**Kick-off: six-row automatic vegetable seedling transplanter**

Vegetable growers and contractors in our region still place block-raised seedlings by hand and can't find the people. We will build them a tractor-mounted machine that plants six rows from full trays. We plan 40 a year, sold to order.

**The crop**
- Seedlings stand in 40 mm cubes of substrate. Trays measure 500 x 380 x 125 mm, hold 12 rows of 9 and weigh up to 9 kg wet. They have flat floors and open long sides, and stack on their end walls.
- Rows are 180 mm apart, with plants every 150 mm.
- 60 plants a minute in each row, set upright and covered.
- Beds stand 70 mm above wheel tracks 1,380 mm apart. Some growers plant on the flat. The normal furrow is 40 mm deep; on the 70 mm bed it must adjust by 10 mm either way.

**Tractor**
- Three-point linkage, ISO 730 category 2, and a creeper gear.
- 12 V supply, 1,900 W at peak; 20 l/min of oil.

**Limits**
- 2.5 m wide for the road, 3.7 m long for our customers' sheds, 1.5 m high so that the driver sees over it.
- 750 kg empty.
- It takes four wet trays (36 kg) at a time. Spare trays ride along: 800 N at the loading side and 400 N elsewhere.
- A driver and at most two helpers on foot.
- Rain, dust and wet soil.
- Helpers must be kept from moving parts, with a stop button at each working place.

**Cost and shop**
Works cost should stay under 24,000 euros. We cut, fold and weld steel. There is no money for press tools or castings, and our folding press can't make deep, narrow channels. Two fitters build each machine.

## Design

**What 21,600 plants an hour asks**

One plant a second, 150 mm apart, means 150 mm/s over the ground. Six rows empty a 108-block tray every 18 s, so four trays last 72 s. A wet block weighs about 75 g.

The hardest load comes on the road. I rate the machine at 600 kg, but the pieces add up to nearer 680, and clear covers may bring that to the 750 allowed. With about 175 kg of trays that is 9.1 kN, about 1.45 m behind the lower pins. The top link then pulls 9.1 x 1.45 / 0.61 = 22 kN.

**Two trays for six rows**

Six trays abreast need at least 6 x 380 = 2,280 mm before any frame or loading space, which leaves too little of the 2.5 m. Instead two trays lie side by side on two cross belts, and each serves three lanes. Lanes 180 apart are 4.5 blocks apart, so the outer two are fed together and the middle one after a shift of 20 mm.

Handing up single trays would mean a lift to 970 mm every 18 s. Helpers therefore fill a low infeed at the left, about 417 mm up, and a lift raises the stack. At 36 kg it must be built up there tray by tray, not lifted whole; the fourth tray goes to 417 + 3 x 125 = 792 mm, still below 970, and none has to come on the beat. Two bars close 20 mm under the top tray's long edges and hold it while the stack drops. A rodless cylinder pushes it across.

**Lanes at 32 degrees**

Each lane is 1,620 mm long and falls 858 mm. At 20 degrees the same fall needs 985 mm more length, and the machine would be 4.3 m long. At 45 degrees a block needs a friction of 1.0 to stay on the belt, against 0.62 here. So I take 32 degrees and grip-top belts.

One 120 W worm gear motor drives all six through a chain; six motors would cost more and need six drivers. Full lanes hold about 18 kg, which presses on the belts with 150 N. With frictions assumed high, at 1.1 under held blocks and 0.3 on the bed, the torque is 210 N x 0.032 m = 6.7 N m. The motor gives 12.

The head shaft runs in three bearings. At 200 N a belt, two bearings would leave 298 MPa in a 20 mm shaft; the third brings it to 76.

**Standing a block upright**

A drop tube lets blocks tumble, and six gripper arms would have to stop and start every second. I use a pair of 240 mm discs in each row, turning at ground speed. Their foam faces stand 36 mm apart, so each side gives 2 mm on a 40 mm block. Rods between the discs strip the block out on the furrow's floor, and two blades cover it.

The drive's 20 N m gives 20 / 0.108 / 6 = 31 N at each nip, for a block that weighs under 1 N.

A gate on each lane releases single blocks by clamping the next with 25 N. A row of nine pushes with about 10 N. A full lane would push with some 35 N, so the controller must not fill it.

**Air for end-to-end strokes, servos for positions**

The six row pushers need 400 mm strokes and no stops between. Air cylinders of 25 bore do that without six more electric axes. At 0.25 MPa they give 123 N, about 105 after friction, which is gentle enough for blocks. The tractor's oil drives the compressor, sparing the 12 V supply.

The cross belts must stop at each row, so each has a 200 W servo. The lift has a servo with a brake, a 4:1 worm and a ball screw of 10 mm lead, good for 1,000 N. Four trays weigh 353 N and the carriage about 110 N.

**A frame that hangs from its nose**

The rails are 60 x 80 x 4 tube in S355; four of the posts and all cross tubes but the front one have 3 mm walls to save mass. The top link's pull reaches the front cross tube as 25 kN. At mid-span that would bend the tube to about 540 MPa. Two stays at 45 degrees carry it out to 160 mm from the posts, where a 3 mm wall would see about 165 MPa. Road shocks can double that to 330, too much for S235 and close to what S355 stands. So this tube is S355 with a 4 mm wall, which brings the 330 down to about 260. The hitch mast is still S235. Below its lugs it sees about 120 MPa, or 240 with those shocks, so it must become S355 too.

The lower links push beside their lugs, so those are 15 mm S355.

Each wheel turns on a 20 mm C45 axle. The left one carries more than half the load, but even all of it on one wheel would give 4.5 kN x 48 mm / 785 mm³ = 275 MPa, which C45 stands: even normalised it yields only at 305.

**Forty a year without tooling**

Nearly everything is sawn tube or laser-cut, folded plate, welded and powder coated. Lanes, guides and discs are stainless because wet soil rubs paint off them. Shoe noses and soles are 450 HB wear steel. Pulleys and idlers are turned aluminium. The infeed channel is 50 mm wide, so its skirts stop at 58 mm, as deep as our press can fold it; a separate welded guard encloses its head pulley.

Motors, cylinders, sealed bearings, belts, chains, wheels and electronics are bought.

**Wires and hoses**

The 12 V socket sits on the hitch mast. A converter in the top housing makes 24 V for the drives; a small one keeps the controls alive. Cables leave through glands at its front and rear; the rear ones pass through bushed holes in the housing's carriers. Most sensors meet at three hubs. The hot line from compressor to receiver is steel-braided PTFE.

**Building and reaching it**

The frame is welded and coated first. Roller, lift, infeed and air supply go in while it is open, then cross belts and head shaft. Lanes are built on a bench and hung in. Shoes, wheels, discs, pushers, side box, deck, top housing, cover and rack follow.

The rear cover swings up 130 degrees. The foam rings are in halves, so they are renewed with the shaft in place. The lift's rear guard slides out to the left, 2 mm ahead of the rack's bars.

**Check against the brief**

- Six rows at 180 mm, wheel track 1,380: met.
- 60 plants a minute at 150 mm, upright and covered: the drives allow it, with up to 201 mm/s on the lanes and 679 at the discs for the 130 and 150 needed. The change of two trays every 36 s has yet to be timed. Standing upright depends on the friction of belt and foam, and covering on the soil; both to be tested.
- Size: met, at 3,303 long, 2,226 wide and 1,335 high (1,355 with the wheel forks fully down).
- 750 kg: to be weighed. The estimate of 600 to 680 leaves 70 for the clear covers, and they may need all of it.
- Beds: met. The forks slide 100 mm, which covers level ground and the 70 mm bed at a 40 mm furrow.
- Furrow: met on the 70 mm bed, with 25, 40 and 55 mm. On the flat the forks run out 5 mm short of the deepest.
- Category 2 linkage: met, with 28 mm pins, 825 between shoulders and the top hole 610 above.
- 1,900 W: met. With 14 A for each cross servo and all drives at their peak, the drivers' limits would add up to 75 A at 24 V, or 1,800 W, before converter losses; at 90% efficiency that draws 2,000, and the controls' own converter up to 80 more. So the controller lets the lift, with its 11 A, wait while the cross belts move, and each cross servo's driver is set to 10 A, for 56 x 24 / 0.9 + 80 = 1,573 W; the belts' pace is to be tested.
- Oil: met; the compressor needs 15 of the 20 l/min.
- Four trays, 36 kg: met. With the carriage they weigh 463 N, against the lift's 1,000, and bend its arms to about 24 MPa.
- Spare trays: with all 800 N piled at the rack's rear end, its rear arm sees about 50 MPa and its bars about 33, of the 235 that S235 stands; met. The deck's side tubes overhang their braces to the rear and see about 45 MPa with all 400 N on one rear corner, met; the sheet's sag is to be tested.
- Two helpers: to be tested. Empty trays wait at the right end and are lifted off by hand every 18 s, as there is no chute.
- Rain, dust and soil: missed in part. Bearings are sealed and the side box has a gasket. Motors and valves stand in the open, so their protection class must be fixed before ordering. The top housing only sheds rain, which is to be tested, and lets in dust. Its hood must get a gasket and its base welded corners, and how the heat then gets out has to be worked out.
- Stop buttons: missed in part. There are four, at front, right, tray bay and rear, but the rear one sits behind the rack, 40 mm above its bars, where spare trays hide it. It must move clear of them, and the driver's seat needs one too.
- Guarding: missed in part. The lift has clear guards and a light curtain, but its bay is open at the top and toward the frame. Lane, infeed and cross belts can be touched, and so can the row pushers. The infeed runs only while a helper holds a button on the bay's rear shelf, which keeps one hand 0.6 m behind the bay's mouth; the other can still reach the belts. Clear covers whose switches stop the drives must close all but the infeed and the trays' openings. Their shape and how far hands reach in have to be worked out, and it needs a risk review before sale, also of the button, whose one contact goes through the controller.
- 24,000 euros: not costed; the parts' prices and the two fitters' hours must be worked out before release. Shared drives, air cylinders and tool-free steelwork serve it.

The model that follows has neither the clear covers nor the sealed top housing yet, nor the S355 hitch mast, the moved rear stop button and the one at the driver's seat. I won't release it without them.

design.py (build123d, millimetres) builds the pieces and their assembly, and ends with product, the parts list, where each made piece names the folder of its shop programs. Its other words: bodies: what moves as one, the first standing still; joins: how the copies of a body hold; joints: a tree, each at 0 in the pose drawn; stops: copies that meet at the end of a range; couples: gears, screws, belts and cables; rolls: how it runs on the floor; cables: drawn only; order: each copy with the way it comes from, and how far; show: about six seconds of the product at work; stands: false if it is held, hung or bolted down; mounted: what a wall, door or bench holds; along: threaded on before the wire is fixed; digs: goes into the ground; carries: the load of its use; yearly: how many are made in a year; spec: the ratings, loads, sizes and flows of such a product; drives: what moves each axis; tools: tool points with their payload. Part 1 of 7:

FILE: design.py
"""Six-row automatic transplanter for substrate-block seedlings. x right, y forward, z up; the wheel axles stand over the origin."""

from math import acos, atan2, cos, degrees, dist, radians, sin, tan

from build123d import *


SIDES = (-1, 1)
BLOCK = 40
ROWS, ROW_PITCH = 6, 180
ROW_X = [(i - (ROWS - 1) / 2) * ROW_PITCH for i in range(ROWS)]
CLEAR = {3: 3.4, 4: 4.5, 5: 5.5, 6: 6.6, 8: 9, 10: 11}  # clearance holes, ISO 273
PITCH = {3: 0.5, 4: 0.7, 5: 0.8, 6: 1, 8: 1.25, 10: 1.5}
RIVET_HOLE, CLINCH_HOLE = {5: 7, 6: 9, 8: 11}, 5.4  # tube walls take rivet nuts, sheet takes clinch nuts M4

# Main frame
TUBE, RAIL_H, WALL = 60, 80, 4
SMALL, SMALL_WALL, THIN = 40, 3, 30
PLATE, CAP, THICK, SHIM_T = 10, 6, 15, 2
OUTER = 740
INNER, RAIL_X = OUTER - TUBE, OUTER - TUBE / 2
RAIL_TOP = 300
RAIL_Z, RAIL_BOTTOM = RAIL_TOP - RAIL_H / 2, RAIL_TOP - RAIL_H
BEAM_Y = 290
RAIL_START, RAIL_END = BEAM_Y + TUBE / 2, 3010
LANE_BEAM_Y, LANE_BEAM_TOP, FRONT_BEAM_Y = 1015, RAIL_BOTTOM + SMALL, RAIL_END - TUBE / 2
STUB_Y, STUB_H = 670, 100
COVER_BEAM_TOP = RAIL_TOP + STUB_H + TUBE
REAR_Y, MID_Y, THIRD_Y, FRONT_Y = 1565, 1750, 2060, 2400  # the four pairs of posts
POST_TOP = 850
POST_H, TOP_Z = POST_TOP - CAP - RAIL_TOP, POST_TOP - TUBE / 2
HIGH_Y = 1945
CROSS_TUBES = [(REAR_Y, 390), (MID_Y, 635), (HIGH_Y, TOP_Z), (THIRD_Y, TOP_Z), (FRONT_Y, TOP_Z)]
CROSS_ROD_D, CROSS_ROD_Z = 10, (455, 550)
SIDE_PLATE = [(260, 210), (400, 210), (405, 110, 15), (580, 110, 15), (780, 150), (885, 220, 10), (885, 420, 10), (689, 420, 10), (689, RAIL_TOP), (260, RAIL_TOP)]
SIDE_SLOTS, SIDE_SLOT_W, SIDE_SLOT_TOP = (450, 630), 20, 200
CHEEK_Y, CHEEK_Z, CHEEK = 1725, 865, (430, 190, 25)
HOOP_X, HOOP_Y, HOOP_TOP, HOOP_D, HOOP_R = 722, 2985, 1015, 25, 75
AIR_Y = (2660, 2860)

# Three-point linkage, ISO 730 category 2
HITCH_SPAN, HITCH_PIN, TOP_HOLE, MAST_RISE = 825, 28, 26, 610
PIN_SEAT, PIN_SEAT_L, PIN_COLLAR, PIN_L, PIN_PLAY, LINCH_Z, LINCH_D = 25, 21, 40, 74, 0.2, 56, 12
HITCH_Y, HITCH_Z, LUG, HITCH_LUG, HITCH_COLLAR, HITCH_NOSE = 3080, 300, 12, THICK, 8, 38
STAY_Y, STAY_ANGLE, KNEE_Y, KNEE_ANGLE = 2920, 45, 2680, 35  # they carry the top link's pull, 22 kN, when the loaded machine is lifted
KNEE_X, STRUT_WALL = RAIL_X - 8, 5

# Parking legs; the middle hole is for wheels that are set for level ground
LEG_X, LEG_Y, LEG_Z, LEG_L, LEG_FOOT, LEG_SLEEVE_L, LEG_GAP = 560, RAIL_END + SMALL / 2, 206, 350, 80, 120, 8
LEG_DROPS, LEG_PIN, LEG_HOLE, LEG_PIN_L = (0, 130, 200), 10, 10.5, 55
LEG_PIN_Z, LEG_STOP_Z = LEG_GAP + LEG_SLEEVE_L / 2, LEG_GAP + LEG_SLEEVE_L + LEG_DROPS[-1] + 3

# Shafts, bearings and chains
SHAFT, KEY, KEY_LENGTH, KEY_DEPTH = 20, 6, 25, 3.5  # key to DIN 6885
PILLOW_H, PILLOW_BOLTS, PILLOW_FOOT, WASHER_T = 33.3, 95, 14, 2  # UCP204; its slots set the lane chain
FLANGE_BOLTS, FLANGE_FOOT, FLANGE_CENTRE = 90, 11, 15  # UCFL204
INSERT_SCREW = 13.5
SMALL_SHAFT, SMALL_BOLTS, SMALL_FOOT, SMALL_SCREW = 15, 53, 7, 18.5  # KFL002
TEETH, CHAIN_PITCH, SPROCKET_TIP, SPROCKET_HUB, SPROCKET_PIN = 15, 12.7, 33, 45, 15  # ISO 606 08B
WORM_BOLTS = [(a * 26.5, b * 26.5) for a in SIDES for b in SIDES]
WORM_NECK, WORM_W, WORM_SQUARE, WORM_BORE_END, WORM_KEY, WORM_SCREW = 16, 78, 96, 106, 55, 100
PULLEY, PULLEY_W, CROWN, CROWN_W, BELT, BELT_W = 60, 42, 0.3, 14, 2, 40

# Lanes; s runs up the lane from the tail idler, n square to it
SLOPE, LANE_L = 32, 1620
STAND_L, PILLOW_PAD = 150, 12
HEAD_Y, HEAD_Z = 1980, POST_TOP + SMALL + PILLOW_PAD + PILLOW_H
TAIL_Y, TAIL_Z = HEAD_Y - LANE_L * cos(radians(SLOPE)), HEAD_Z - LANE_L * sin(radians(SLOPE))
HEAD_BEARINGS = (-660, 0, 660)
LANE_W, LANE_T, LANE_SKIRT, LANE_GAP = 84, 1.5, 35, BLOCK + 4
LANE_FROM, TAIL_W, TAIL_T, TAIL_LAP = 175, 50, 2, 40  # behind its channel a lane narrows and runs down inside its shoe
BAR_D, BAR_N = 30, 6
BAR_Z = HEAD_Z - (HEAD_Y - MID_Y) * tan(radians(SLOPE)) + BAR_N / cos(radians(SLOPE))
BAR_S, COLLAR_D, COLLAR_L = (MID_Y - TAIL_Y) / cos(radians(SLOPE)) + BAR_N * tan(radians(SLOPE)), 48, 12
GUIDE_TO, GUIDE_T, GUIDE_H, GUIDE_FLARE = 1610, 1.5, 22, 5
GUIDE_SCREWS, GUIDE_SCREW_X, FINGERS = (380, 860, 1420), 34, (75, 330, 690, 920, 1150, 1480)
STUDS, STUD_N, STUD_L = FINGERS[2:], 68, 20
ROD_D, ROD_N = 6, PULLEY / 2 + BELT + BLOCK + 7
ROD_JOG, ROD_IN, ROD_TO, ROD_LEAD, ROD_LIFT = (35, 60), 6, 1590, 45, 15
FOOT_T, FOOT_W, FOOT_BOLT, FOOT_EAR = 3, 140, 56, 25
IDLER_D, IDLER_BORE, IDLER_BEARING, IDLER_PRESS = 40, 24, (12, 28, 8), 0.015  # 6001, sealed
IDLER_N, IDLER_SLOT = (PULLEY - IDLER_D) / 2, 22
AXLE_D, AXLE_SEAT, AXLE_L = 16, 11.99, TAIL_W - 2 * TAIL_T
PAD_D, PAD_T, PAD_SINK, CUSHION_T, CUSHION_BORE = 32, 5, 8.96, 10, 10  # head of ISO 10642 M4
# The gate shuts on the second block when the first one reaches the sensor
GATE_S, GATE_N, GATE_T, GATE_STROKE, GATE_BOLTS, GATE_BODY, GATE_TIP = 260, 52, 5, 10, 14, 30, 7
SENSOR_S, SENSOR_NOSE, SENSOR_NUT = GATE_S - 1.5 * BLOCK, 24, 6
LANE_DRIVE_Y, LANE_DRIVE_Z, LANE_CHAIN_X = 1862, 1020, 728  # 38 links from the head shaft
LANE_DRIVE_X = OUTER + CHEEK[2] + PLATE
LANE_KEYS = (LANE_CHAIN_X - 10, LANE_DRIVE_X + WORM_KEY)
GUARD_PATH, GUARD_FROM, GUARD_T = [(1780, 853), (1805, 1115), (1935, 1115), (2024, 942), (2024, 853)], 699, 1.5
GUARD_R, GUARD_STEP = 45, (CHEEK_Y + CHEEK[0] / 2 + 2, CHEEK_Z + CHEEK[1] / 2 + 2)  # it steps round the cheek
GUARD_SCREWS = [(-35, 62), (35, 62)]
GUARD_LEAN = degrees(atan2(GUARD_PATH[1][0] - GUARD_PATH[0][0], GUARD_PATH[1][1] - GUARD_PATH[0][1]))
GUARD_STAY_X, GUARD_STAY_L, GUARD_STAY_SCREWS = 752, 110, (45, 95)

# Setting discs, and their drive. They take the block off the belt, turn it upright and stand it on the furrow's floor.
SET_Y, SET_Z, SET_CHAIN_X = 458, 168, 612
DISC_D, DISC_T, DISC_GAP = 240, 2, 54
FOAM, FOAM_RIM, FOAM_BEVEL, FOAM_BORE, FOAM_DRAFT = 9, 5, 12, 170, 0.2  # the bevels lead a block from a gap of 44 into one of 36
HUB_D, HUB_SEAT, HUB_SEAT_L, HUB_PIN_L = 34, 30, 8, 32
JACK_Y, JACK_Z = 787, 345  # 74 links from the setting shaft
BRACKET_W, BRACKET_H, BRACKET_OUT, BRACKET_T = 140, 130, 80, 3
BRACKET_BOLTS = [(a * 86, b * 42) for a in SIDES for b in SIDES]
SET_DRIVE_X, PAD_X = OUTER + PLATE + BRACKET_OUT, INNER - THICK
JACK_KEYS = (SET_CHAIN_X - 10, SET_DRIVE_X + WORM_KEY)
CASE_L, CASE_SLOPE = dist((SET_Y, SET_Z), (JACK_Y, JACK_Z)), degrees(atan2(JACK_Z - SET_Z, JACK_Y - SET_Y))  # chain case
CASE_FROM, CASE_TO, CASE_H, CASE_T, CASE_BACK = 580, 623, 45, 1.5, 3
CASE_BOLTS, CASE_SCREWS = (700, 760), [(80, 30), (290, 30)]
SLIPPER_D, SLIPPER_L, SLIPPER_BORE, SLIPPER_AT, SLIPPER_TRAVEL = 24, 23, 8.2, (CASE_L / 2, -28.5), 28  # it lifts the slack run, and takes up 10 mm of chain

# Row units on the tool beam
CLAMP_W, CLAMP_H = 100, 120
CLAMP_BOLTS = [(a * 35, b * 46) for a in SIDES for b in SIDES]
SLEEVE_D, SLEEVE_WALL, SLEEVE_Z, SLEEVE_L, SLEEVE_SCREWS = 22, 3, 215, 110, (30, 70)
SLEEVE_X, SLEEVE_Y = (CLAMP_W + SLEEVE_D) / 2, BEAM_Y - TUBE / 2 - SLEEVE_D / 2
SHANK_D, SHANK_Z, SHANK_L, LONG_SHANK_L, GRIP_L = 15, 120, 210, 300, 70
BLADE, BLADE_T, BLADE_TOE = [(0, 0), (185, -55, 3), (195, -38, 3), (30, 24), (0, 28)], 5, 11
HOOK_W, HOOK_L, HOOK_T, HOOK_BOLT = 50, 55, 4, 35
SHOE_T, SHOE_IN, SHOE_OUT, SHOE_Z, SHOE_STEP, SHOE_TOP, SHOE_FROM, SHOE_TO = 3, 32, 46, 30, 110, 148, 262, 640
NOSE_T, NOSE_H, NOSE_Y, NOSE_ANGLE, SOLE_FROM = 4, 105, 720, 16, 560
# The top rods run on between the discs, 6 above the standing block, and strip it out of them
STRIP_Z, STRIP_L = SHOE_Z + BLOCK + 6 + ROD_D / 2, 85
ROD_KNEE = (STRIP_Z - TAIL_Z - ROD_N * cos(radians(SLOPE))) / sin(radians(SLOPE))

# Wheels
TRACK, TYRE_D, TYRE_W, RIM_D, BEAD_W = 1380, 370, 125, 206, 84
HUB_W, WHEEL_AXLE, WHEEL_BEARING = 80, 19.98, (20, 47, 14)  # 6204, a slip fit on the fixed axle
FORK_IN, FORK_T, CROWN_Y, CROWN_TOP = 81, 8, 205, 362
FORK_W, FORK_TOE = 70, 18
FORK_BOLTS = [(x, BEAM_Y + b * (TUBE / 2 + 7)) for x in (-90, -40) for b in SIDES]
# Planting depth. As drawn the wheels run in the tractor's tracks, 70 below the bed, and the shoes cut 40 into it.
# The forks slide in slots: 70 up for level ground
FORK_RANGE, MOUNT_T, MOUNT_TOP, CROWN_BOLT_X, CROWN_BOLT_Z = (-20, 80), 12, 325, 68, (232, 286)

# Levelling roller
ROLLER_Y, ROLLER_Z, ROLLER_D, ROLLER_L, ROLLER_WALL, SKIRT_X = 1800, 140, 140, 1350, 3, 724
ROLLER_STEPS = (-15, 0, 15)  # it rides on the bed; these holes give furrows of 25, 40 and 55
JOURNAL_D, JOURNAL_X, JOURNAL_R, ROLLER_END_T = 35, (560, 688, SKIRT_X - 2), 2, 5
ROLLER_END_X, ROLLER_END_PLAY, ROLLER_LAND, PLUG_WELD = (ROLLER_L / 2, JOURNAL_X[0] + 2 * ROLLER_END_T), 2, 16, 8
PULSE_D, PULSE_T, PULSE_R, PULSES = 126, 3, 52, 8

# Rear cover; u runs up its slope from the pivot, w square to it
PIVOT_Y, PIVOT_Z, COVER_SLOPE, COVER_OPEN = 700, 490, 14, 130
COVER_W, COVER_T, COVER_REAR, COVER_FRONT, COVER_TOP, COVER_SKIRT = 1250, 1.5, -382, 22, 18, -50
HINGE_X, HINGE_T, BOSS_D, BOSS_L, BOSS_BORE = COVER_W / 2 + 1, 10, 20, 12, 10.3
HANDLE_X, HANDLE_W, HANDLE_H, HANDLE_D, HANDLE_PLATE = 273, 85, 95, 6, (110, 30, 3)
COVER_SWITCH_X, COVER_SWITCH_Z, LUG_T, LUG_REACH = -560, 446, 5, 20
COVER_SIGN, COVER_SIGN_U = (1085, 285, 1), -185
REST_X, REST, BUFFER_H = 360, 25, 10

# Deck, braces, signs and rack
DECK_W, DECK_REAR, DECK_FRONT, DECK_TOP, DECK_T = 1250, 795, 2000, 1138, 2
DECK_X, DECK_Z, DECK_Y = (DECK_W - SMALL) / 2, DECK_TOP - SMALL / 2, (DECK_REAR + DECK_FRONT) / 2
DECK_SCREWS, DECK_POST_Y = (-500, 0, 500), 1935
BRACE_Y, BRACE_LEAN, BRACE_L, STRUT_FROM, BRACE_BOLTS, BRACE = 1026, 24, 570, 425, (450, 500), (50, 40, 3)
BRACE_SEAT, BRACE_DROP = BRACE[0] / 2, (RAIL_TOP - LANE_BEAM_TOP) / cos(radians(BRACE_LEAN))
DECK_HOLE, DECK_WASHER_D, DECK_WASHER_T = 11, 21, 4  # wide holes and shims take up the scatter of the two weldments
CRUSH_D, CRUSH_WALL, CRUSH_HOLE = 12, 1.5, 12.2
SIGN, SIGN_SCREW, RAIL_SIGN, RAIL_SIGN_Y = (1075, 122, 2), 450, (400, 60, 1), 2610
PANEL = [(1560, 272, 5), (2080, 272, 5), (2080, 765, 5), (1715, 765, 5)]
PANEL_LOW, PANEL_HIGH, PANEL_SCREW_Y = 283, 740, (1620, 2020)
RACK_OUT, RACK_BARS, RACK_PITCH, RACK_BAR, RACK_REAR, RACK_FRONT, RACK_TOP = -1225, 5, 104, 20, 190, 1900, 310
RACK_ARMS, RACK_BOLT, RACK_FLANGE = (520, 1240, 1800), 35, 8
RACK_Z = RACK_TOP - RACK_BAR - SMALL / 2

TRAY_L, TRAY_W, TRAY_H, TRAY_FLOOR, TRAY_X, TRAY_Y, TRAY_Z = 500, 380, 125, 4, 270, 2210, 970
CROSS_Z = TRAY_Z - BELT - PULLEY / 2
CROSS_DRIVE_X, CROSS_IDLE_X, CROSS_HALF, CROSS_T, CROSS_BELT_W = 665, 50, 705, 6, 280
IDLE_SLOT, CROSS_WINDOWS = (33, 53), (190, 350, 510)  # the screws push an idler 17 inward: 34 mm of belt
TENSION_X, TENSION_T, TENSION_OUT, TENSION_L = 86, 8, 7, 60
CROSS_REAR, CROSS_FRONT = 2065, 2403  # inner faces of the side plates
CROSS_Y, CROSS_ROLLER_L, CROSS_SCREW, CROSS_RIM, CROSS_BELT_Y = (CROSS_REAR + CROSS_FRONT) / 2, 332, 12, 1.5, 2226
BELT_TRACK = [CROSS_FRONT - 2 - CROSS_BELT_Y + s * (CROSS_BELT_W + 1) / 2 for s in SIDES]
STUB_D, STUB_L, SERVO_SHAFT, SERVO_BORE = SMALL_SHAFT - 0.02, 32, 14, 32
BED_FROM, BED_TO, BED_REAR, BED_NOTCH, BED_T, FENCE_T = 66, 632, 2000, 20, 2, 5
HORN_L, HORN_FLARE = 36, 15
SERVO_BOLTS = [(a * 24.75, b * 24.75) for a in SIDES for b in SIDES]  # 60 mm servo flange, bolt circle 70
PUSH_Y, PUSH_Z, PUSH_STROKE, HANGER_T, EYE_X = 2456, 997, 400, 6, 515
PUSH_TIP, PUSH_PLATE_T, SUNK_HEAD = 46, 5, 13.44  # head of ISO 10642 M6
PUSH_BEAM_Z, PUSH_BEAM_T, PUSH_BEAM_X, UPRIGHT_X = 1110, 25, (-640, 800), 600
UPRIGHT_CAP, TAIL_REST_Y, TAIL_REST_T, TAIL_BOLT_X, TAIL_BOLT_Z = 12, PUSH_Y + PUSH_STROKE + 78, 5, 14, 885
SWITCH_HUB_X, SWITCH_HUB_Z, SWITCH_RAIL = ROW_X[0] + ROW_PITCH / 2, 1053, 2.5
HANGER_SCREWS, VALVE_X, VALVE_SCREWS = (-520, -180, 180, 520), 762, (-25, 25)

# Tray bay on the left: infeed, lift, rim bars and tray pusher
LIFT_X, BAY_OUT, BAY_END, BAY_POST_Y = -995, -1280, 2930, 210
BAY_TOP, OUTRIGGER_Y = RAIL_TOP + SMALL, (2470, 2740)
INFEED_X, INFEED_Y, INFEED_L, INFEED_Z, INFEED_DRIVE_X = 195, 2110, 750, BAY_TOP + PILLOW_PAD + PILLOW_H, -630
INFEED_SKIRT, INFEED_END, SADDLE_T = 58, 19, 5  # as deep as the brake can fold so narrow a channel
INFEED_KEYS = (INFEED_DRIVE_X + WORM_KEY,)
TORQUE_T, BOBBIN_X, BOBBIN_D, BOBBIN_H = 5, INFEED_DRIVE_X + 22, 30, 20  # the gearbox rides on its shaft, and its arm rests on rubber
CHUTE_HALF, CHUTE_T, CHUTE_Y, CHUTE_Z, CHUTE_FLARE = TRAY_L / 2 + 2, 3, (1990, 2440, 2780), (412, 470, 500), 15  # infeed guides
SHELF_TOP, SHELF_T, SHELF_EDGE = 943, 8, 194
WEDGE_X, WEDGE_W, WEDGE_H = 120, 15, 40
MAST_Y, MAST_FOOT, MAST_ROD, MAST_ROD_X, MAST_PLAY, MAST_ROD_L, MAST_LEAD = 1950, 170, 25, 100, 0.02, 780, 0.4
LIFT_LOW, LIFT_STROKE, LIFT_UP, LIFT_LEAD = 347, 588, 425, 10
CARRIAGE_Z, CARRIAGE_T, ARM_X, ARM_T, PLATFORM_RISE, PLATFORM_T = LIFT_LOW + LIFT_UP, 12, 54, 8, 55, 5
BAR_FROM, BAR_SIZE, WING_L, WING_X, PLATFORM_L = 97, 25, 290, 238, 276  # the wings lie under the trays' end walls
BUSH_BOLT, NUT_BOLT, JACK_BOLTS = 30, 19, [(a * 55, b * 28) for a in SIDES for b in SIDES]
SWITCH_X, SWITCH_Z = 151, (LIFT_LOW - 4, LIFT_LOW + LIFT_STROKE - 14)  # they trip 8 and 14 before the end stops
STACK_STOP_X, STACK_STOP_Y, BAY_EYE_Z, BAY_HUB_Z = 170, TRAY_Y - (TRAY_W + RACK_BAR) / 2, (440, 890), 620
HOLD_X, HOLD_Y = -268, -324  # the infeed runs only while this button is held
SCREEN_T, SCREEN_Y, SCREEN_FOOT, SCREEN_TOP, SCREEN_POSTS, SCREEN_SCREWS = 3, MAST_Y - 45, MAST_FOOT + 5, 930, (-1220, -785), (400, 860)  # clear guards round the lift, down to its base
CURTAIN, CURTAIN_X, CURTAIN_Y, CURTAIN_SCREWS = (14, 30, 425), 263, 2500, (-8, 8)
RIM_EDGE, RIM_W, RIM_T, RIM_L, RIM_STROKE, RIM_Z, RIM_MOUNT = 195, 70, 3, 490, 25, 987, 294
RIM_GUIDE, RIM_GUIDE_L, RIM_PLAY = 10, 470, 2
SLIDE_X, SLIDE_Y, SLIDE_SCREWS, SLIDE_BLOCK_SCREWS = 190, 245, (-40, 0), (-13, 13)
SHOVE_X, SHOVE_Y, SHOVE_Z, SHOVE_STROKE, SHOVE_L = -1290, 2520, 1035, 500, 700
SHOVE_STANDS, SHOVE_SCREWS, PADDLE_T, PADDLE_SCREWS = (-1265, -735), (-13, 13), 4, (-25, 25)

# Air supply
RECEIVER_X, RECEIVER_FEET, COMPRESSOR_X, COMPRESSOR_FEET = -150, 200, 420, 110
REGULATOR_Y, SOCKET_Z, STOP_Z, HUB_Z, FITTING_SCREWS = 2720, 680, 760, 240, (-40, 40)

# Boxes
HOUSING_W, HOUSING_REAR, HOUSING_FRONT, EAVE, RIDGE, HOOD_T = 630, 2130, 2520, 1228, 1335, 1.5
HOUSING_Y, BASE_T, BASE_H, HOOD_SCREWS = (HOUSING_REAR + HOUSING_FRONT) / 2, 2, 52, [(-140, 28), (140, 28)]
CARRIER_X, CARRIER_L, CARRIER_H, CARRIER_SCREWS, WAY_Z = 205, 380, 30, (2170, 2312), 1120  # the trays pass 13 under the carriers
GLAND_X, GLAND_Z = [37 * k for k in range(-4, 5)], 25
FRONT_GLAND_X, CABLE_WAYS, CABLE_WAY_D = (-74, -37, 0, 37, 111, 232, 275), [DECK_FRONT + 16 + 15 * k for k in range(5)], 12
REAR_ROW, FRONT_ROW, FUSE_ROW = -70, 60, 155
MODULES = {  # width, depth, height and places on the housing's floor
    "Controller": (150, 90, 70, [(-74, REAR_ROW)]), "Safety relay": (45, 90, 70, [(272, REAR_ROW)]), "Contactor": (50, 60, 70, [(47, FRONT_ROW)]),
    "Fuse box": (50, 60, 45, [(-28, FRONT_ROW)]), "Motor driver": (70, 80, 45, [(61, REAR_ROW), (132, FRONT_ROW)]), "Servo driver": (100, 75, 45, [(175, REAR_ROW)]),
    "Converter": (220, 110, 65, [(-188, FRONT_ROW)]), "Lift driver": (100, 75, 45, [(-233, REAR_ROW)]),
    "Logic converter": (60, 50, 35, [(-266, FUSE_ROW)]), "Branch fuses": (100, 50, 45, [(-160, FUSE_ROW)]),
}
BOARD, BOARD_AT, BOARD_RISE = (100, 80, 1.6), (232, FRONT_ROW), 10
BOARD_PLUG_Y, BOARD_SUPPLY_X = 30, -28
BOARD_HOLES = [(a * 45, b * 35) for a in SIDES for b in SIDES]
BOX_BACK, BOX_DEEP, BOX_Z, BOX_H, BOX_T, DOOR_T, DOOR_FACE = 640, 125, 622, 325, 2, 1.5, 772
BOX_Y, BOX_W, GASKET_W, GASKET_T = (THIRD_Y + FRONT_Y) / 2, FRONT_Y - THIRD_Y - TUBE - 2 * SHIM_T, 10, 8
PILLAR_D, PILLAR_L = 12, DOOR_FACE - DOOR_T - BOX_BACK - BOX_T
BOX_SCREWS, PILLARS, BOX_DRIVERS, BOX_GROMMETS = (-110, 110), (-135, 135), (-55, 55), ((40, 75, 110), 100)
TERMINAL_X, TERMINAL_Y, TERMINAL_Z, TERMINAL_LEAN, TERMINAL_RISE, TERMINAL_T = -725, 2085, 1125, 15, 130, 4
VESA = [(a * 37.5, b * 37.5) for a in SIDES for b in SIDES]  # VESA 75


def at(x, y, z, way=(0, 0, 1), across=None):
    """A place whose z axis points along way."""
    return Location(Plane((x, y, z), x_dir=across, z_dir=way))


def along_x(x, y, z, way=1):
    """A place on a cross shaft: z along the shaft, y up."""
    return at(x, y, z, (way, 0, 0), (0, way, 0))


def along_y(x, y, z, way=1):
    """A place with z along the machine and y up."""
    return at(x, y, z, (0, way, 0), (-way, 0, 0))


def turned(u, v, angle):
    return u * cos(radians(angle)) - v * sin(radians(angle)), u * sin(radians(angle)) + v * cos(radians(angle))


def outline(points, plane=Plane.XY):
    """A closed outline; a third number rounds that corner."""
    with BuildSketch(plane) as sketch:
        with BuildLine():
            Polyline(*[p[:2] for p in points], close=True)
        make_face()
        for u, v, *radius in points:
            if radius and radius[0]:
                fillet(sketch.vertices().sort_by_distance((u, v))[0], radius[0])
    return sketch.sketch


def rectangle(u0, v0, u1, v1, radius=0, plane=Plane.XY):
    return outline([(u0, v0, radius), (u1, v0, radius), (u1, v1, radius), (u0, v1, radius)], plane)


def centred(width, height, radius=0, plane=Plane.XY):
    return rectangle(-width / 2, -height / 2, width / 2, height / 2, radius, plane)


def discs(d, points=((0, 0),), plane=Plane.XY, bore=0):
    with BuildSketch(plane) as sketch:
        with Locations(*points):
            Circle(d / 2)
            if bore:
                Circle(bore / 2, mode=Mode.SUBTRACT)
    return sketch.sketch


def slots(length, width, points, plane=Plane.XY, angle=0):
    with BuildSketch(plane) as sketch:
        with Locations(*points):
            SlotOverall(length, width, rotation=angle)
    return sketch.sketch


def hexagon(across_flats, plane=Plane.XY):
    with BuildSketch(plane) as sketch:
        RegularPolygon(across_flats / 2, 6, major_radius=False)
    return sketch.sketch


def wrapped(wheels, plane):
    """The outline of a band round wheels (u, v, radius), counter-clockwise; one with a negative radius presses from outside."""
    pairs = list(zip(wheels, [*wheels[1:], wheels[0]]))
    normals = [degrees(atan2(b[1] - a[1], b[0] - a[0]) - acos((a[2] - b[2]) / dist(a[:2], b[:2]))) for a, b in pairs]
    rim = lambda wheel, angle: Vector(wheel[:2]) + Vector(turned(wheel[2], 0, angle))
    with BuildSketch(plane) as sketch:
        with BuildLine():
            for (a, b), before, after in zip(pairs, [normals[-1], *normals], normals):
                middle = before + (after - before) % (360 if a[2] > 0 else -360) / 2
                ThreePointArc(rim(a, before), rim(a, middle), rim(a, after))
                Line(rim(a, after), rim(b, after))
        make_face()
    return sketch.sketch


def box_section(width, height, wall, plane=Plane.XY):
    with BuildSketch(plane) as sketch:
        RectangleRounded(width, height, 1.5 * wall)
        RectangleRounded(width - 2 * wall, height - 2 * wall, 0.5 * wall, mode=Mode.SUBTRACT)
    return sketch.sketch


def folded(path, t, radius, plane):
    """The section of a bent sheet that lies left of the path; radius is the inside one."""
    points = [Vector(*p) for p in path]
    runs = [(b - a).normalized() for a, b in zip(points, points[1:])]
    near, far = [], []
    for p, a, b in zip(points, [runs[0], *runs], [*runs, runs[-1]]):
        turn, q = a.cross(b).Z, p + Vector(-a.Y - b.Y, a.X + b.X) * (t / (1 + a.dot(b)))
        radii = (0, 0) if abs(turn) < 1e-9 else (radius + t, radius) if turn > 0 else (radius, radius + t)
        near.append((p.X, p.Y, radii[0]))
        far.append((q.X, q.Y, radii[1]))
    return outline(near + far[::-1], plane)


def pan(length, width, height, t):
    """Adds a sheet on z = 0 with four flanges folded up and relieved corners."""
    for half, other, plane in ((length / 2, width / 2, Plane.XZ), (width / 2, length / 2, Plane.YZ)):
        extrude(folded([(-half, height), (-half, 0), (half, 0), (half, height)], t, t, plane), amount=other - 2.5 * t, both=True)


def drill(plane, points, d, depth=None):
    """Holes at points of the plane: right through, or to a depth."""
    with Locations(plane), Locations(*points):
        Hole(d / 2, depth)


def blind(plane, points, d, depth, tap=0):
    """Drilled holes that end in the drill's point; the first tap mm are thread at the major diameter."""
    core = d - PITCH[d] if tap else d
    for u, v in points:
        section = Plane(plane.from_local_coords((u, v)), x_dir=plane.x_dir, z_dir=-plane.y_dir)
        steps = [(d / 2, -tap), (core / 2, -tap)] if tap else []
        revolve(outline([(0, 0), (d / 2, 0), *steps, (core / 2, -depth), (0, -depth - 0.3 * core)], section), Axis(section.origin, plane.z_dir), mode=Mode.SUBTRACT)


def spun(profile):
    """Adds the body of revolution about z of a profile of (radius, z)."""
    revolve(outline(profile, Plane.XZ), Axis.Z)


# The stop screw meets the cover's top 25 mm from the pivot when it stands open, past centre.
COVER_STOP = turned(-25, COVER_TOP + 4, COVER_SLOPE - COVER_OPEN)
REST_TOP = PIVOT_Z + turned(COVER_REAR, COVER_SKIRT, COVER_SLOPE)[1] - BUFFER_H


# ---------------------------------------------------------------- main frame


def make_left_rail():
    with BuildPart() as rail:
        extrude(box_section(TUBE, RAIL_H, WALL, Plane.XZ), amount=RAIL_START - RAIL_END)
    return rail.part


def make_right_rail():
    with BuildPart() as rail:
        add(make_left_rail())
        drill(Plane.YZ.offset(TUBE / 2), [(y - RAIL_START, PANEL_LOW - RAIL_Z) for y in PANEL_SCREW_Y], RIVET_HOLE[5], 2 * WALL)
        drill(Plane.XY.offset(-RAIL_H / 2), [(0, y - RAIL_START) for y in CASE_BOLTS], RIVET_HOLE[6], 2 * WALL)
    return rail.part


def make_cross_member(height=TUBE, nuts=(), half=INNER, wall=WALL):
    with BuildPart() as tube:
        extrude(box_section(TUBE, height, wall, Plane.YZ), amount=half, both=True)
        if nuts:
            drill(Plane.XY.offset(height / 2), [(x, 0) for x in nuts], RIVET_HOLE[8], 2 * WALL)
    return tube.part


def make_front_cross_tube():  # the stays bring it the top link's pull
    return make_cross_member()


def make_cross_tube():
    return make_cross_member(wall=SMALL_WALL)


def make_cross_rod():
    return make_round(CROSS_ROD_D, 2 * INNER)


def make_lane_beam():
    with BuildPart() as beam:
        add(make_cross_member(SMALL, [x + s * FOOT_BOLT for x in ROW_X for s in SIDES]))
        drill(Plane.XZ.offset(TUBE / 2), [(x, 0) for x in FITTING_SCREWS], RIVET_HOLE[5], 2 * WALL)
    return beam.part


def make_front_beam():
    return make_cross_member(RAIL_H)


def make_air_tube():
    return make_cross_member(SMALL, [BOBBIN_X, *[x + s * feet for x, feet in ((RECEIVER_X, RECEIVER_FEET), (COMPRESSOR_X, COMPRESSOR_FEET)) for s in SIDES]])


def make_cover_beam():
    return make_cross_member(half=OUTER - CAP, wall=SMALL_WALL)


def make_tool_beam():
    return make_cross_member(RAIL_H, half=OUTER)


def make_tube(length, size=TUBE, wall=WALL, holes=()):
    """A square tube along z; each hole is (side, height, diameter) in one wall."""
    with BuildPart() as tube:
        extrude(box_section(size, size, wall), amount=length)
        for side, z, d in holes:
            drill(Plane(Vector(*side, 0) * size / 2 + Vector(0, 0, z), z_dir=(*side, 0)), [(0, 0)], d, 2 * wall)
    return tube.part


def make_post():
    return make_tube(POST_H, wall=SMALL_WALL)


def make_bar_post():
    z = BAR_Z - RAIL_TOP
    return make_tube(POST_H, holes=[*[((s, 0), z, BAR_D + 1) for s in SIDES], ((0, -1), z, RIVET_HOLE[6]), ((1, 0), PANEL_HIGH - RAIL_TOP, RIVET_HOLE[5])])


def make_box_post():
    return make_tube(POST_H, holes=[*[((0, 1), BOX_Z + z - RAIL_TOP, RIVET_HOLE[6]) for z in BOX_SCREWS], ((1, 0), PANEL_HIGH - RAIL_TOP, RIVET_HOLE[5])])


def make_stub_post():
    return make_tube(STUB_H, holes=[((-1, 0), STUB_H / 2 + z, RIVET_HOLE[5]) for z in FITTING_SCREWS])


def make_top_rail():
    return make_tube(THIRD_Y - MID_Y - TUBE, wall=SMALL_WALL)


def make_front_top_rail():  # it carries the top link's pull on to the rear posts
    return make_tube(FRONT_Y - THIRD_Y - TUBE, wall=SMALL_WALL)


def make_hitch_mast():
    fittings = [((-1, 0), SOCKET_Z), ((0, 1), STOP_Z)]
    return make_tube(POST_H, holes=[(side, z + dz - RAIL_TOP, RIVET_HOLE[5]) for side, z in fittings for dz in FITTING_SCREWS])


def make_mast_strut():
    return make_tube(FRONT_BEAM_Y - FRONT_Y - TUBE, wall=STRUT_WALL, holes=[((-1, 0), REGULATOR_Y + y - FRONT_Y - TUBE / 2, RIVET_HOLE[5]) for y in FITTING_SCREWS])


def make_stop_post():
    return make_tube(POST_H, holes=[((0, 1), STOP_Z + dz - RAIL_TOP, RIVET_HOLE[5]) for dz in FITTING_SCREWS] + [((0, -1), BOX_Z + z - RAIL_TOP, RIVET_HOLE[6]) for z in BOX_SCREWS])


def make_corner_brace(reach, angle):
    """A tube across a square corner: it leaves one face at the angle and meets the other, reach away."""
    length = reach / sin(radians(angle))
    with BuildPart() as brace:
        extrude(box_section(SMALL, SMALL, SMALL_WALL, Plane.XY.offset(-SMALL)), amount=length + 2 * SMALL)
        split(bisect_by=Plane((0, 0, 0), z_dir=(0, *turned(0, 1, -angle))), keep=Keep.TOP)
        split(bisect_by=Plane((0, 0, length), z_dir=(0, *turned(1, 0, -angle))), keep=Keep.TOP)
    return brace.part


def make_mast_stay():
    return make_corner_brace(STAY_Y - FRONT_Y - TUBE / 2, STAY_ANGLE)


def make_knee_brace():
    return make_corner_brace(KNEE_Y - FRONT_Y - TUBE / 2, KNEE_ANGLE)


def bolt_reliefs(middle):
    """Holes in a tube's top for the tips of a pillow block's bolts."""
    return [((0, 1), middle + s * PILLOW_BOLTS / 2, CLEAR[10]) for s in SIDES]


def make_bearing_stand():
    return make_tube(STAND_L, SMALL, holes=bolt_reliefs(STAND_L / 2))


def make_pillow_pad():
    with BuildPart() as pad:
        extrude(centred(STAND_L - 10, SMALL, 3), amount=-PILLOW_PAD)
        drill(Plane.XY, [(s * PILLOW_BOLTS / 2, 0) for s in SIDES], 10)
    return pad.part


def make_tube_cap():
    with BuildPart() as cap:
        extrude(centred(TUBE, TUBE, 1.5 * WALL), amount=CAP)
    return cap.part


def make_side_plate():
    with BuildPart() as plate:
        extrude(outline(SIDE_PLATE, Plane.YZ), amount=PLATE)
        extrude(slots(2 * SIDE_SLOT_TOP, SIDE_SLOT_W, [(y, 0) for y in SIDE_SLOTS], Plane.YZ, 90), amount=PLATE, mode=Mode.SUBTRACT)
        drill(Plane.YZ, [(JACK_Y, JACK_Z)], SHAFT + 6)
        drill(Plane.YZ, [(JACK_Y + y, JACK_Z + z) for y, z in BRACKET_BOLTS], 6)
    return plate.part


def make_beam_lug():
    with BuildPart() as lug:
        extrude(rectangle(-TUBE / 2, -RAIL_H / 2, 130, RAIL_H / 2, 5, Plane.YZ), amount=PLATE)
    return lug.part


def make_end_tab():
    with BuildPart() as tab:
        extrude(outline([(0, 0), (0, -105, 20), (48, -105, 20), (48, 0, 3)], Plane.XZ), amount=PLATE)
    return tab.part


def make_bearing_pad():
    with BuildPart() as pad:
        extrude(rectangle(-62, -85, 62, 35, 8), amount=THICK)
        drill(Plane.XY, [(0, 0)], SHAFT + 6)
        drill(Plane.XY, [(s * FLANGE_BOLTS / 2, 0) for s in SIDES], 10)
    return pad.part


def make_roller_skirt():
    top = RAIL_BOTTOM - ROLLER_Z
    with BuildPart() as skirt:
        extrude(outline([(-240, top), (-90, -35, 20), (200, -35, 10), (200, top)], Plane.YZ), amount=PLATE / 2, both=True)
        extrude(slots(ROLLER_STEPS[-1] - ROLLER_STEPS[0] + 12.5, 12.5, [(0, PULSE_R)], Plane.YZ, 90), amount=PLATE, both=True, mode=Mode.SUBTRACT)
        drill(Plane.YZ, [(s * FLANGE_BOLTS / 2, z) for s in SIDES for z in ROLLER_STEPS], 10)
    return skirt.part


def make_right_cheek(bar_hole=False):
    with BuildPart() as cheek:
        pan(*CHEEK, 3)
        if bar_hole:
            drill(Plane.XY, [(MID_Y - CHEEK_Y, BAR_Z - CHEEK_Z)], BAR_D + 2)
    return cheek.part


def make_left_cheek():
    return make_right_cheek(bar_hole=True)


def make_gearbox_plate():
    with BuildPart() as plate:
        extrude(rectangle(-48, -140, 48, 75, 5), amount=PLATE)
        drill(Plane.XY, [(0, 0)], 32)
        drill(Plane.XY, WORM_BOLTS, CLEAR[6])
        drill(Plane.XY, GUARD_SCREWS, 5)
    return plate.part


def make_infeed_plate():  # the gearbox's torque arm
    far, foot, toe = AIR_Y[0] - INFEED_Y - INFEED_L, RAIL_TOP + BOBBIN_H - INFEED_Z, BOBBIN_X - INFEED_DRIVE_X
    knee, half = foot + 4 * TORQUE_T, WORM_SQUARE / 2
    with BuildPart() as plate:
        extrude(outline([(far - 20, knee), (far + 20, knee), (half, knee, 5), (half, half, 5), (-half, half, 20), (far - 20, knee + 25, 10)], Plane.YZ), amount=-TORQUE_T)
        extrude(folded([(-TORQUE_T, knee), (-TORQUE_T, foot), (toe + 18, foot)], TORQUE_T, 1.25 * TORQUE_T, Plane.XZ.offset(-far)), amount=20, both=True)
        drill(Plane.YZ, [(0, 0)], 32)
        drill(Plane.YZ, WORM_BOLTS, CLEAR[6])
        drill(Plane.XY, [(toe, far)], CLEAR[8])
    return plate.part


def make_leg_sleeve():
    return make_tube(LEG_SLEEVE_L, SMALL, holes=[((s, 0), LEG_SLEEVE_L / 2, LEG_HOLE) for s in SIDES])


def make_parking_leg():
    holes = [*[(LEG_PIN_Z + drop, LEG_HOLE) for drop in LEG_DROPS], (LEG_STOP_Z, 6)]
    return make_tube(LEG_L, THIN, SMALL_WALL, [((s, 0), z, d) for z, d in holes for s in SIDES])


def make_leg_foot():
    with BuildPart() as foot:
        extrude(centred(LEG_FOOT, LEG_FOOT, 12), amount=-CAP)
    return foot.part


def make_sensor_lug():
    with BuildPart() as lug:
        extrude(outline([(-LUG_REACH, -14), (14, -14, 6), (14, 14, 6), (-LUG_REACH, 14)]), amount=LUG_T)
        drill(Plane.XY, [(0, 0)], 12.5)
    return lug.part


def make_shim():  # slid over its bolt; sheet of 1 to 3 is taken as the gap asks
    half = CLEAR[8] / 2
    with BuildPart() as shim:
        extrude(rectangle(-18, -12, 12, 12, 2), amount=SHIM_T)
        extrude(slots(30, CLEAR[8], [(15 - half, 0)]), amount=SHIM_T, mode=Mode.SUBTRACT)
    return shim.part


def make_wire_u(width, height, radius, d, bore=0):
    with BuildPart() as bow:
        with BuildLine(Plane.XZ):
            FilletPolyline((-width / 2, 0), (-width / 2, height), (width / 2, height), (width / 2, 0), radius=radius)
        sweep(discs(d, [(-width / 2, 0)], bore=bore))
    return bow.part


def make_hoop():
    return make_wire_u(2 * HOOP_X, HOOP_TOP - RAIL_TOP, HOOP_R, HOOP_D, HOOP_D - 4)


def make_hitch_lug():  # the lower link pushes on its pin beside it
    back, top = RAIL_END - HITCH_Y, RAIL_TOP - HITCH_Z
    with BuildPart() as lug:
        extrude(outline([(back, top - RAIL_H + 5), (HITCH_NOSE, -40, 30), (HITCH_NOSE, 42, 30), (back - 50, 42, 10), (back - 50, top), (back, top)], Plane.YZ), amount=HITCH_LUG / 2, both=True)
        drill(Plane.YZ, [(0, 0)], PIN_SEAT + 0.3)
    return lug.part


def make_hitch_pin():  # lower link pin, ISO 730 category 2
    r, seat, collar, back = (HITCH_PIN - PIN_PLAY) / 2, PIN_SEAT / 2, PIN_COLLAR / 2, -HITCH_COLLAR - PIN_SEAT_L
    with BuildPart() as pin:
        spun([(0, back), (seat - 1, back), (seat, back + 1), (seat, -HITCH_COLLAR), (collar, -HITCH_COLLAR), (collar, 0), (r, 0), (r, PIN_L - 3), (r - 3, PIN_L), (0, PIN_L)])
        drill(Plane.YZ, [(0, LINCH_Z)], LINCH_D)
    return pin.part


def make_top_lug():  # upper link clevis, ISO 730 category 2
    with BuildPart() as lug:
        extrude(outline([(-125, -140, 5), (-70, -140, 5), (HITCH_NOSE, -35, 25), (HITCH_NOSE, 35, 25), (-50, 35, 20), (-125, -60, 10)], Plane.YZ), amount=LUG / 2, both=True)
        drill(Plane.YZ, [(0, 0)], TOP_HOLE)
    return lug.part


# ---------------------------------------------------------------- row units and wheels


def make_rear_clamp(hole=CLEAR[8]):
    with BuildPart() as clamp:
        extrude(centred(CLAMP_W, CLAMP_H, 3, Plane.XZ), amount=PLATE)
        drill(Plane.XZ, CLAMP_BOLTS, hole)
    return clamp.part


def make_front_clamp():
    return make_rear_clamp(hole=8)


def make_clamp_hook():
    """Its bolt stands on the tool beam and carries the row unit while the clamp is loose."""
    with BuildPart() as hook:
        extrude(rectangle(-HOOK_W / 2, 0, HOOK_W / 2, HOOK_L, 3), amount=HOOK_T)
        drill(Plane.XY, [(0, HOOK_BOLT)], 6)
    return hook.part


def make_round(d, length, bore=0):
    with BuildPart() as bar:
        extrude(discs(d, bore=bore), amount=length)
    return bar.part


def make_sleeve():
    """A nut is welded over each hole for the bolts that set the blade's depth."""
    with BuildPart() as sleeve:
        extrude(discs(SLEEVE_D, bore=SLEEVE_D - 2 * SLEEVE_WALL), amount=SLEEVE_L)
        drill(Plane.XZ.offset(SLEEVE_D / 2), [(0, z) for z in SLEEVE_SCREWS], CLEAR[6], SLEEVE_D / 2)
    return sleeve.part


def make_shank():
    return make_round(SHANK_D, SHANK_L)


def make_long_shank():
    return make_round(SHANK_D, LONG_SHANK_L)


def make_covering_blade():
    with BuildPart() as blade:
        extrude(outline(BLADE, Plane.XZ), amount=BLADE_T / 2, both=True)
    return blade.part


def make_right_shoe_cheek():
    """Its ear is welded to the face of the front clamp."""
    under, length, face = RAIL_Z - CLAMP_H / 2, SHOE_TO - SHOE_FROM, BEAM_Y + TUBE / 2 + PLATE - SHOE_FROM
    with BuildPart() as cheek:
        extrude(folded([(SHOE_OUT, RAIL_TOP), (SHOE_OUT, SHOE_STEP + 22), (SHOE_IN, SHOE_STEP), (SHOE_IN, SHOE_Z)], SHOE_T, 1.5 * SHOE_T, Plane.XZ), amount=-length)
        extrude(rectangle(0, under, face, RAIL_TOP, 0, Plane.YZ), amount=2 * SHOE_OUT, mode=Mode.SUBTRACT)
        extrude(outline([(length, RAIL_TOP), (face + 20, RAIL_TOP), (face + 90, SHOE_TOP, 30), (length, SHOE_TOP)], Plane.YZ), amount=2 * SHOE_OUT, mode=Mode.SUBTRACT)
    return cheek.part


def make_left_shoe_cheek():
    with BuildPart() as cheek:
        add(mirror(make_right_shoe_cheek(), about=Plane.YZ, mode=Mode.PRIVATE))
    return cheek.part


def make_shoe_nose():  # two of them meet at the tip
    half, shoulder, tip = SHOE_IN + NOSE_T, NOSE_Y - SHOE_TO, NOSE_T * cos(radians(NOSE_ANGLE))
    with BuildPart() as nose:
        extrude(folded([(half, 0), (half, shoulder), (tip, shoulder + (half - tip) / tan(radians(NOSE_ANGLE)))], NOSE_T, 2.5 * NOSE_T, Plane.XY), amount=NOSE_H / 2, both=True)
    return nose.part


def make_shoe_sole():  # it ties the nose together, firms the furrow's floor and shields the lane's tail
    shoulder = NOSE_Y - SOLE_FROM - NOSE_T * tan(radians(NOSE_ANGLE / 2))
    tip, bend = shoulder + SHOE_IN / tan(radians(NOSE_ANGLE)), 2.5 * NOSE_T
    with BuildPart() as sole:
        extrude(outline([(-SHOE_IN, 0), (SHOE_IN, 0), (SHOE_IN, shoulder, bend), (0, tip, 2), (-SHOE_IN, shoulder, bend)]), amount=NOSE_T)
    return sole.part


def make_fork_crown():
    half, low, high = FORK_IN + FORK_T, CROWN_BOLT_Z[0] - FORK_RANGE[1] - 5, CROWN_BOLT_Z[1] - FORK_RANGE[0] + 5
    with BuildPart() as crown:
        extrude(outline([(-half, low - 15, 10), (half, low - 15, 10), (half, 332, 25), (40, CROWN_TOP, 120), (-40, CROWN_TOP, 120), (-half, 332, 25)], Plane.XZ), amount=-PLATE)
        extrude(slots(high - low, CLEAR[10], [(s * CROWN_BOLT_X, (low + high) / 2) for s in SIDES], Plane.XZ, 90), amount=-PLATE, mode=Mode.SUBTRACT)
    return crown.part


def make_fork_mount():
    half = FORK_IN + FORK_T
    with BuildPart() as mount:
        extrude(rectangle(-half, RAIL_BOTTOM - SHIM_T - PLATE, half, MOUNT_TOP, 3, Plane.XZ), amount=-MOUNT_T)
        drill(Plane.XZ, [(s * CROWN_BOLT_X, z) for s in SIDES for z in CROWN_BOLT_Z], 10)
    return mount.part


def make_fork_leg():
    rise = 280 - TYRE_D / 2
    with BuildPart() as leg:
        with BuildSketch(Plane.YZ):
            SlotCenterPoint((CROWN_Y, rise), (-FORK_TOE, -FORK_TOE * rise / CROWN_Y), FORK_W)
            with Locations((CROWN_Y, 0)):
                Rectangle(TYRE_D, 2 * TYRE_D, align=(Align.MIN, Align.CENTER), mode=Mode.SUBTRACT)
        extrude(amount=FORK_T / 2, both=True)
        drill(Plane.YZ, [(0, 0)], CLEAR[10])
    return leg.part


def make_upper_fork_jaw(hole=CLEAR[10]):
    rear, front = CROWN_Y + PLATE + MOUNT_T, BEAM_Y + TUBE / 2
    with BuildPart() as jaw:
        extrude(outline([(-85, rear), (45, rear), (45, front - 5, 5), (-20, front - 5), (-20, front + 25, 8), (-110, front + 25, 8), (-110, rear + 20, 5)]), amount=PLATE / 2, both=True)
        drill(Plane.XY, FORK_BOLTS, hole)
    return jaw.part


def make_lower_fork_jaw():
    return make_upper_fork_jaw(hole=10)


def make_jaw_packer():  # the jaws go on with play, and it fills the gap before the bolts are drawn up
    with BuildPart() as packer:
        extrude(rectangle(-110, BEAM_Y - TUBE / 2, -20, BEAM_Y + TUBE / 2 + 25, 8), amount=SHIM_T / 2, both=True)
        drill(Plane.XY, FORK_BOLTS[1::2], CLEAR[10])
    return packer.part


def make_axle(d, length, tap):
    """A fixed axle, tapped at both ends."""
    r, half = d / 2, length / 2
    with BuildPart() as axle:
        spun([(0, -half), (r - 0.5, -half), (r, 0.5 - half), (r, half - 0.5), (r - 0.5, half), (0, half)])
        for s in SIDES:
            blind(Plane((0, 0, s * half), z_dir=(0, 0, s)), [(0, 0)], tap, 3 * tap, 2.2 * tap)
    return axle.part


def make_wheel_axle():
    return make_axle(WHEEL_AXLE, 2 * FORK_IN, 10)


def make_outer_spacer():
    return make_round(25, FORK_IN - HUB_W / 2, 21)


def make_inner_spacer():
    return make_round(25, HUB_W - 2 * WHEEL_BEARING[2], 21)


def make_roller_tube():  # the inner discs are plug welded through its wall
    with BuildPart() as tube:
        extrude(discs(ROLLER_D, bore=ROLLER_D - 2 * ROLLER_WALL), amount=ROLLER_L)
        for plane in (Plane.YZ, Plane.XZ):
            drill(plane, [(0, ROLLER_L / 2 + s * (ROLLER_END_X[1] - ROLLER_END_T / 2)) for s in SIDES], PLUG_WELD)
    return tube.part


def make_roller_end():  # four lands centre it, and are filed to suit the raw bore
    bore = ROLLER_D - 2 * ROLLER_WALL
    with BuildPart() as end:
        with BuildSketch():
            Rectangle(ROLLER_D, ROLLER_LAND)
            Rectangle(ROLLER_LAND, ROLLER_D)
            Circle((bore - 0.3) / 2, mode=Mode.INTERSECT)
            Circle((bore - ROLLER_END_PLAY) / 2)
        extrude(amount=ROLLER_END_T)
        drill(Plane.XY, [(0, 0)], JOURNAL_D + 0.3)
    return end.part


def make_roller_shaft():  # a stub in two discs at each end, welded on its large diameter
    r, big, (start, shoulder, end) = SHAFT / 2, JOURNAL_D / 2, [x - JOURNAL_X[0] for x in JOURNAL_X]
    with BuildPart() as shaft:
        spun([(0, start), (big - 1, start), (big, start + 1), (big, shoulder), (r, shoulder, JOURNAL_R), (r, end - 1), (r - 1, end), (0, end)])
    return shaft.part


def make_pulse_ring():  # a pulse every 55 mm of travel, and none while the machine is lifted; the bearing's bolts pass its notches
    with BuildPart() as ring:
        extrude(discs(PULSE_D, bore=JOURNAL_D + 0.3), amount=PULSE_T)
        with BuildSketch():
            with PolarLocations(PULSE_R + 10, PULSES):
                SlotOverall(56, 20)
        extrude(amount=PULSE_T, mode=Mode.SUBTRACT)
    return ring.part


# ---------------------------------------------------------------- lanes


def make_lane_channel():
    """The belt slides on its top and returns inside; a tongue carries it on to the idler."""
    half, top = LANE_W / 2, PULLEY / 2
    with BuildPart() as channel:
        extrude(folded([(half, -LANE_SKIRT), (half, top), (-half, top), (-half, -LANE_SKIRT)], LANE_T, LANE_T, Plane.XZ.offset(-LANE_FROM)), amount=LANE_FROM + top + 4 - LANE_L)
        extrude(rectangle(-TAIL_W / 2, IDLER_D / 2, TAIL_W / 2, LANE_FROM, 0, Plane.XY.offset(top)), amount=-LANE_T)
        drill(Plane.YZ, [(BAR_S, BAR_N)], BAR_D + 1)
        drill(Plane.XY.offset(top), [(s * GUIDE_SCREW_X, y) for s in SIDES for y in GUIDE_SCREWS], CLINCH_HOLE, 2 * LANE_T)
    return channel.part

def make_tail_plate():  # the idler's axle is clamped in its slot
    top, end = PULLEY / 2 - LANE_T, LANE_FROM + TAIL_LAP
    with BuildPart() as plate:
        extrude(outline([(-18, IDLER_N - 14, 8), (end, IDLER_N - 20, 5), (end, top), (-18, top, 8)], Plane.YZ), amount=TAIL_T / 2, both=True)
        extrude(slots(IDLER_SLOT, CLEAR[6], [(0, IDLER_N)], Plane.YZ), amount=TAIL_T, both=True, mode=Mode.SUBTRACT)
    return plate.part


def make_infeed_channel():
    half, top, low = TAIL_W / 2, PULLEY / 2, PULLEY / 2 - INFEED_SKIRT
    with BuildPart() as channel:
        extrude(folded([(half, low), (half, top), (-half, top), (-half, low)], TAIL_T, TAIL_T, Plane.XZ.offset(IDLER_D / 2)), amount=INFEED_END - INFEED_L - IDLER_D / 2)
        for start, end in ((-IDLER_D, IDLER_D / 2 + 6), (INFEED_L - top - 4, INFEED_L)):
            extrude(rectangle(-TAIL_W, start, TAIL_W, end, 0, Plane.XY.offset(top - 3 * TAIL_T)), amount=top, mode=Mode.SUBTRACT)
        extrude(slots(IDLER_SLOT, CLEAR[6], [(0, IDLER_N)], Plane.YZ), amount=TAIL_W, both=True, mode=Mode.SUBTRACT)
    return channel.part


def make_infeed_saddle():  # the channel sits on its ledges, and the belt returns between them
    half, foot, ledge = TAIL_W / 2, BAY_TOP - INFEED_Z, PULLEY / 2 - INFEED_SKIRT
    side = [(half + 10, foot), (half + 10, ledge + 15, 3), (half, ledge + 15), (half, ledge), (half - TAIL_T, ledge), (half - TAIL_T, foot + 6, 2)]
    with BuildPart() as saddle:
        extrude(outline(side + [(-u, *rest) for u, *rest in side[::-1]], Plane.XZ), amount=SADDLE_T / 2, both=True)
    return saddle.part


def make_pulley_guard():  # it carries the infeed channel's skirts round the head pulley
    half, rear, front, low, top = TAIL_W / 2, -INFEED_END, PULLEY / 2 + BELT + TAIL_T + 5, BAY_TOP - INFEED_Z, PULLEY / 2 - 2 * TAIL_T
    with BuildPart() as guard:
        extrude(folded([(half, rear), (half, front), (-half, front), (-half, rear)], TAIL_T, TAIL_T, Plane.XY.offset(low)), amount=top - low)
        extrude(slots(2 * top + SHAFT + 4, SHAFT + 4, [(0, top)], Plane.YZ, 90), amount=TAIL_W, both=True, mode=Mode.SUBTRACT)
    return guard.part


def make_lane_collar():  # its set screw holds the lane in line with its pusher
    with BuildPart() as collar:
        extrude(discs(COLLAR_D, bore=BAR_D + 1), amount=COLLAR_L)
        drill(Plane.XZ.offset(-COLLAR_D / 2), [(0, COLLAR_L / 2)], 6, COLLAR_D / 2)
    return collar.part
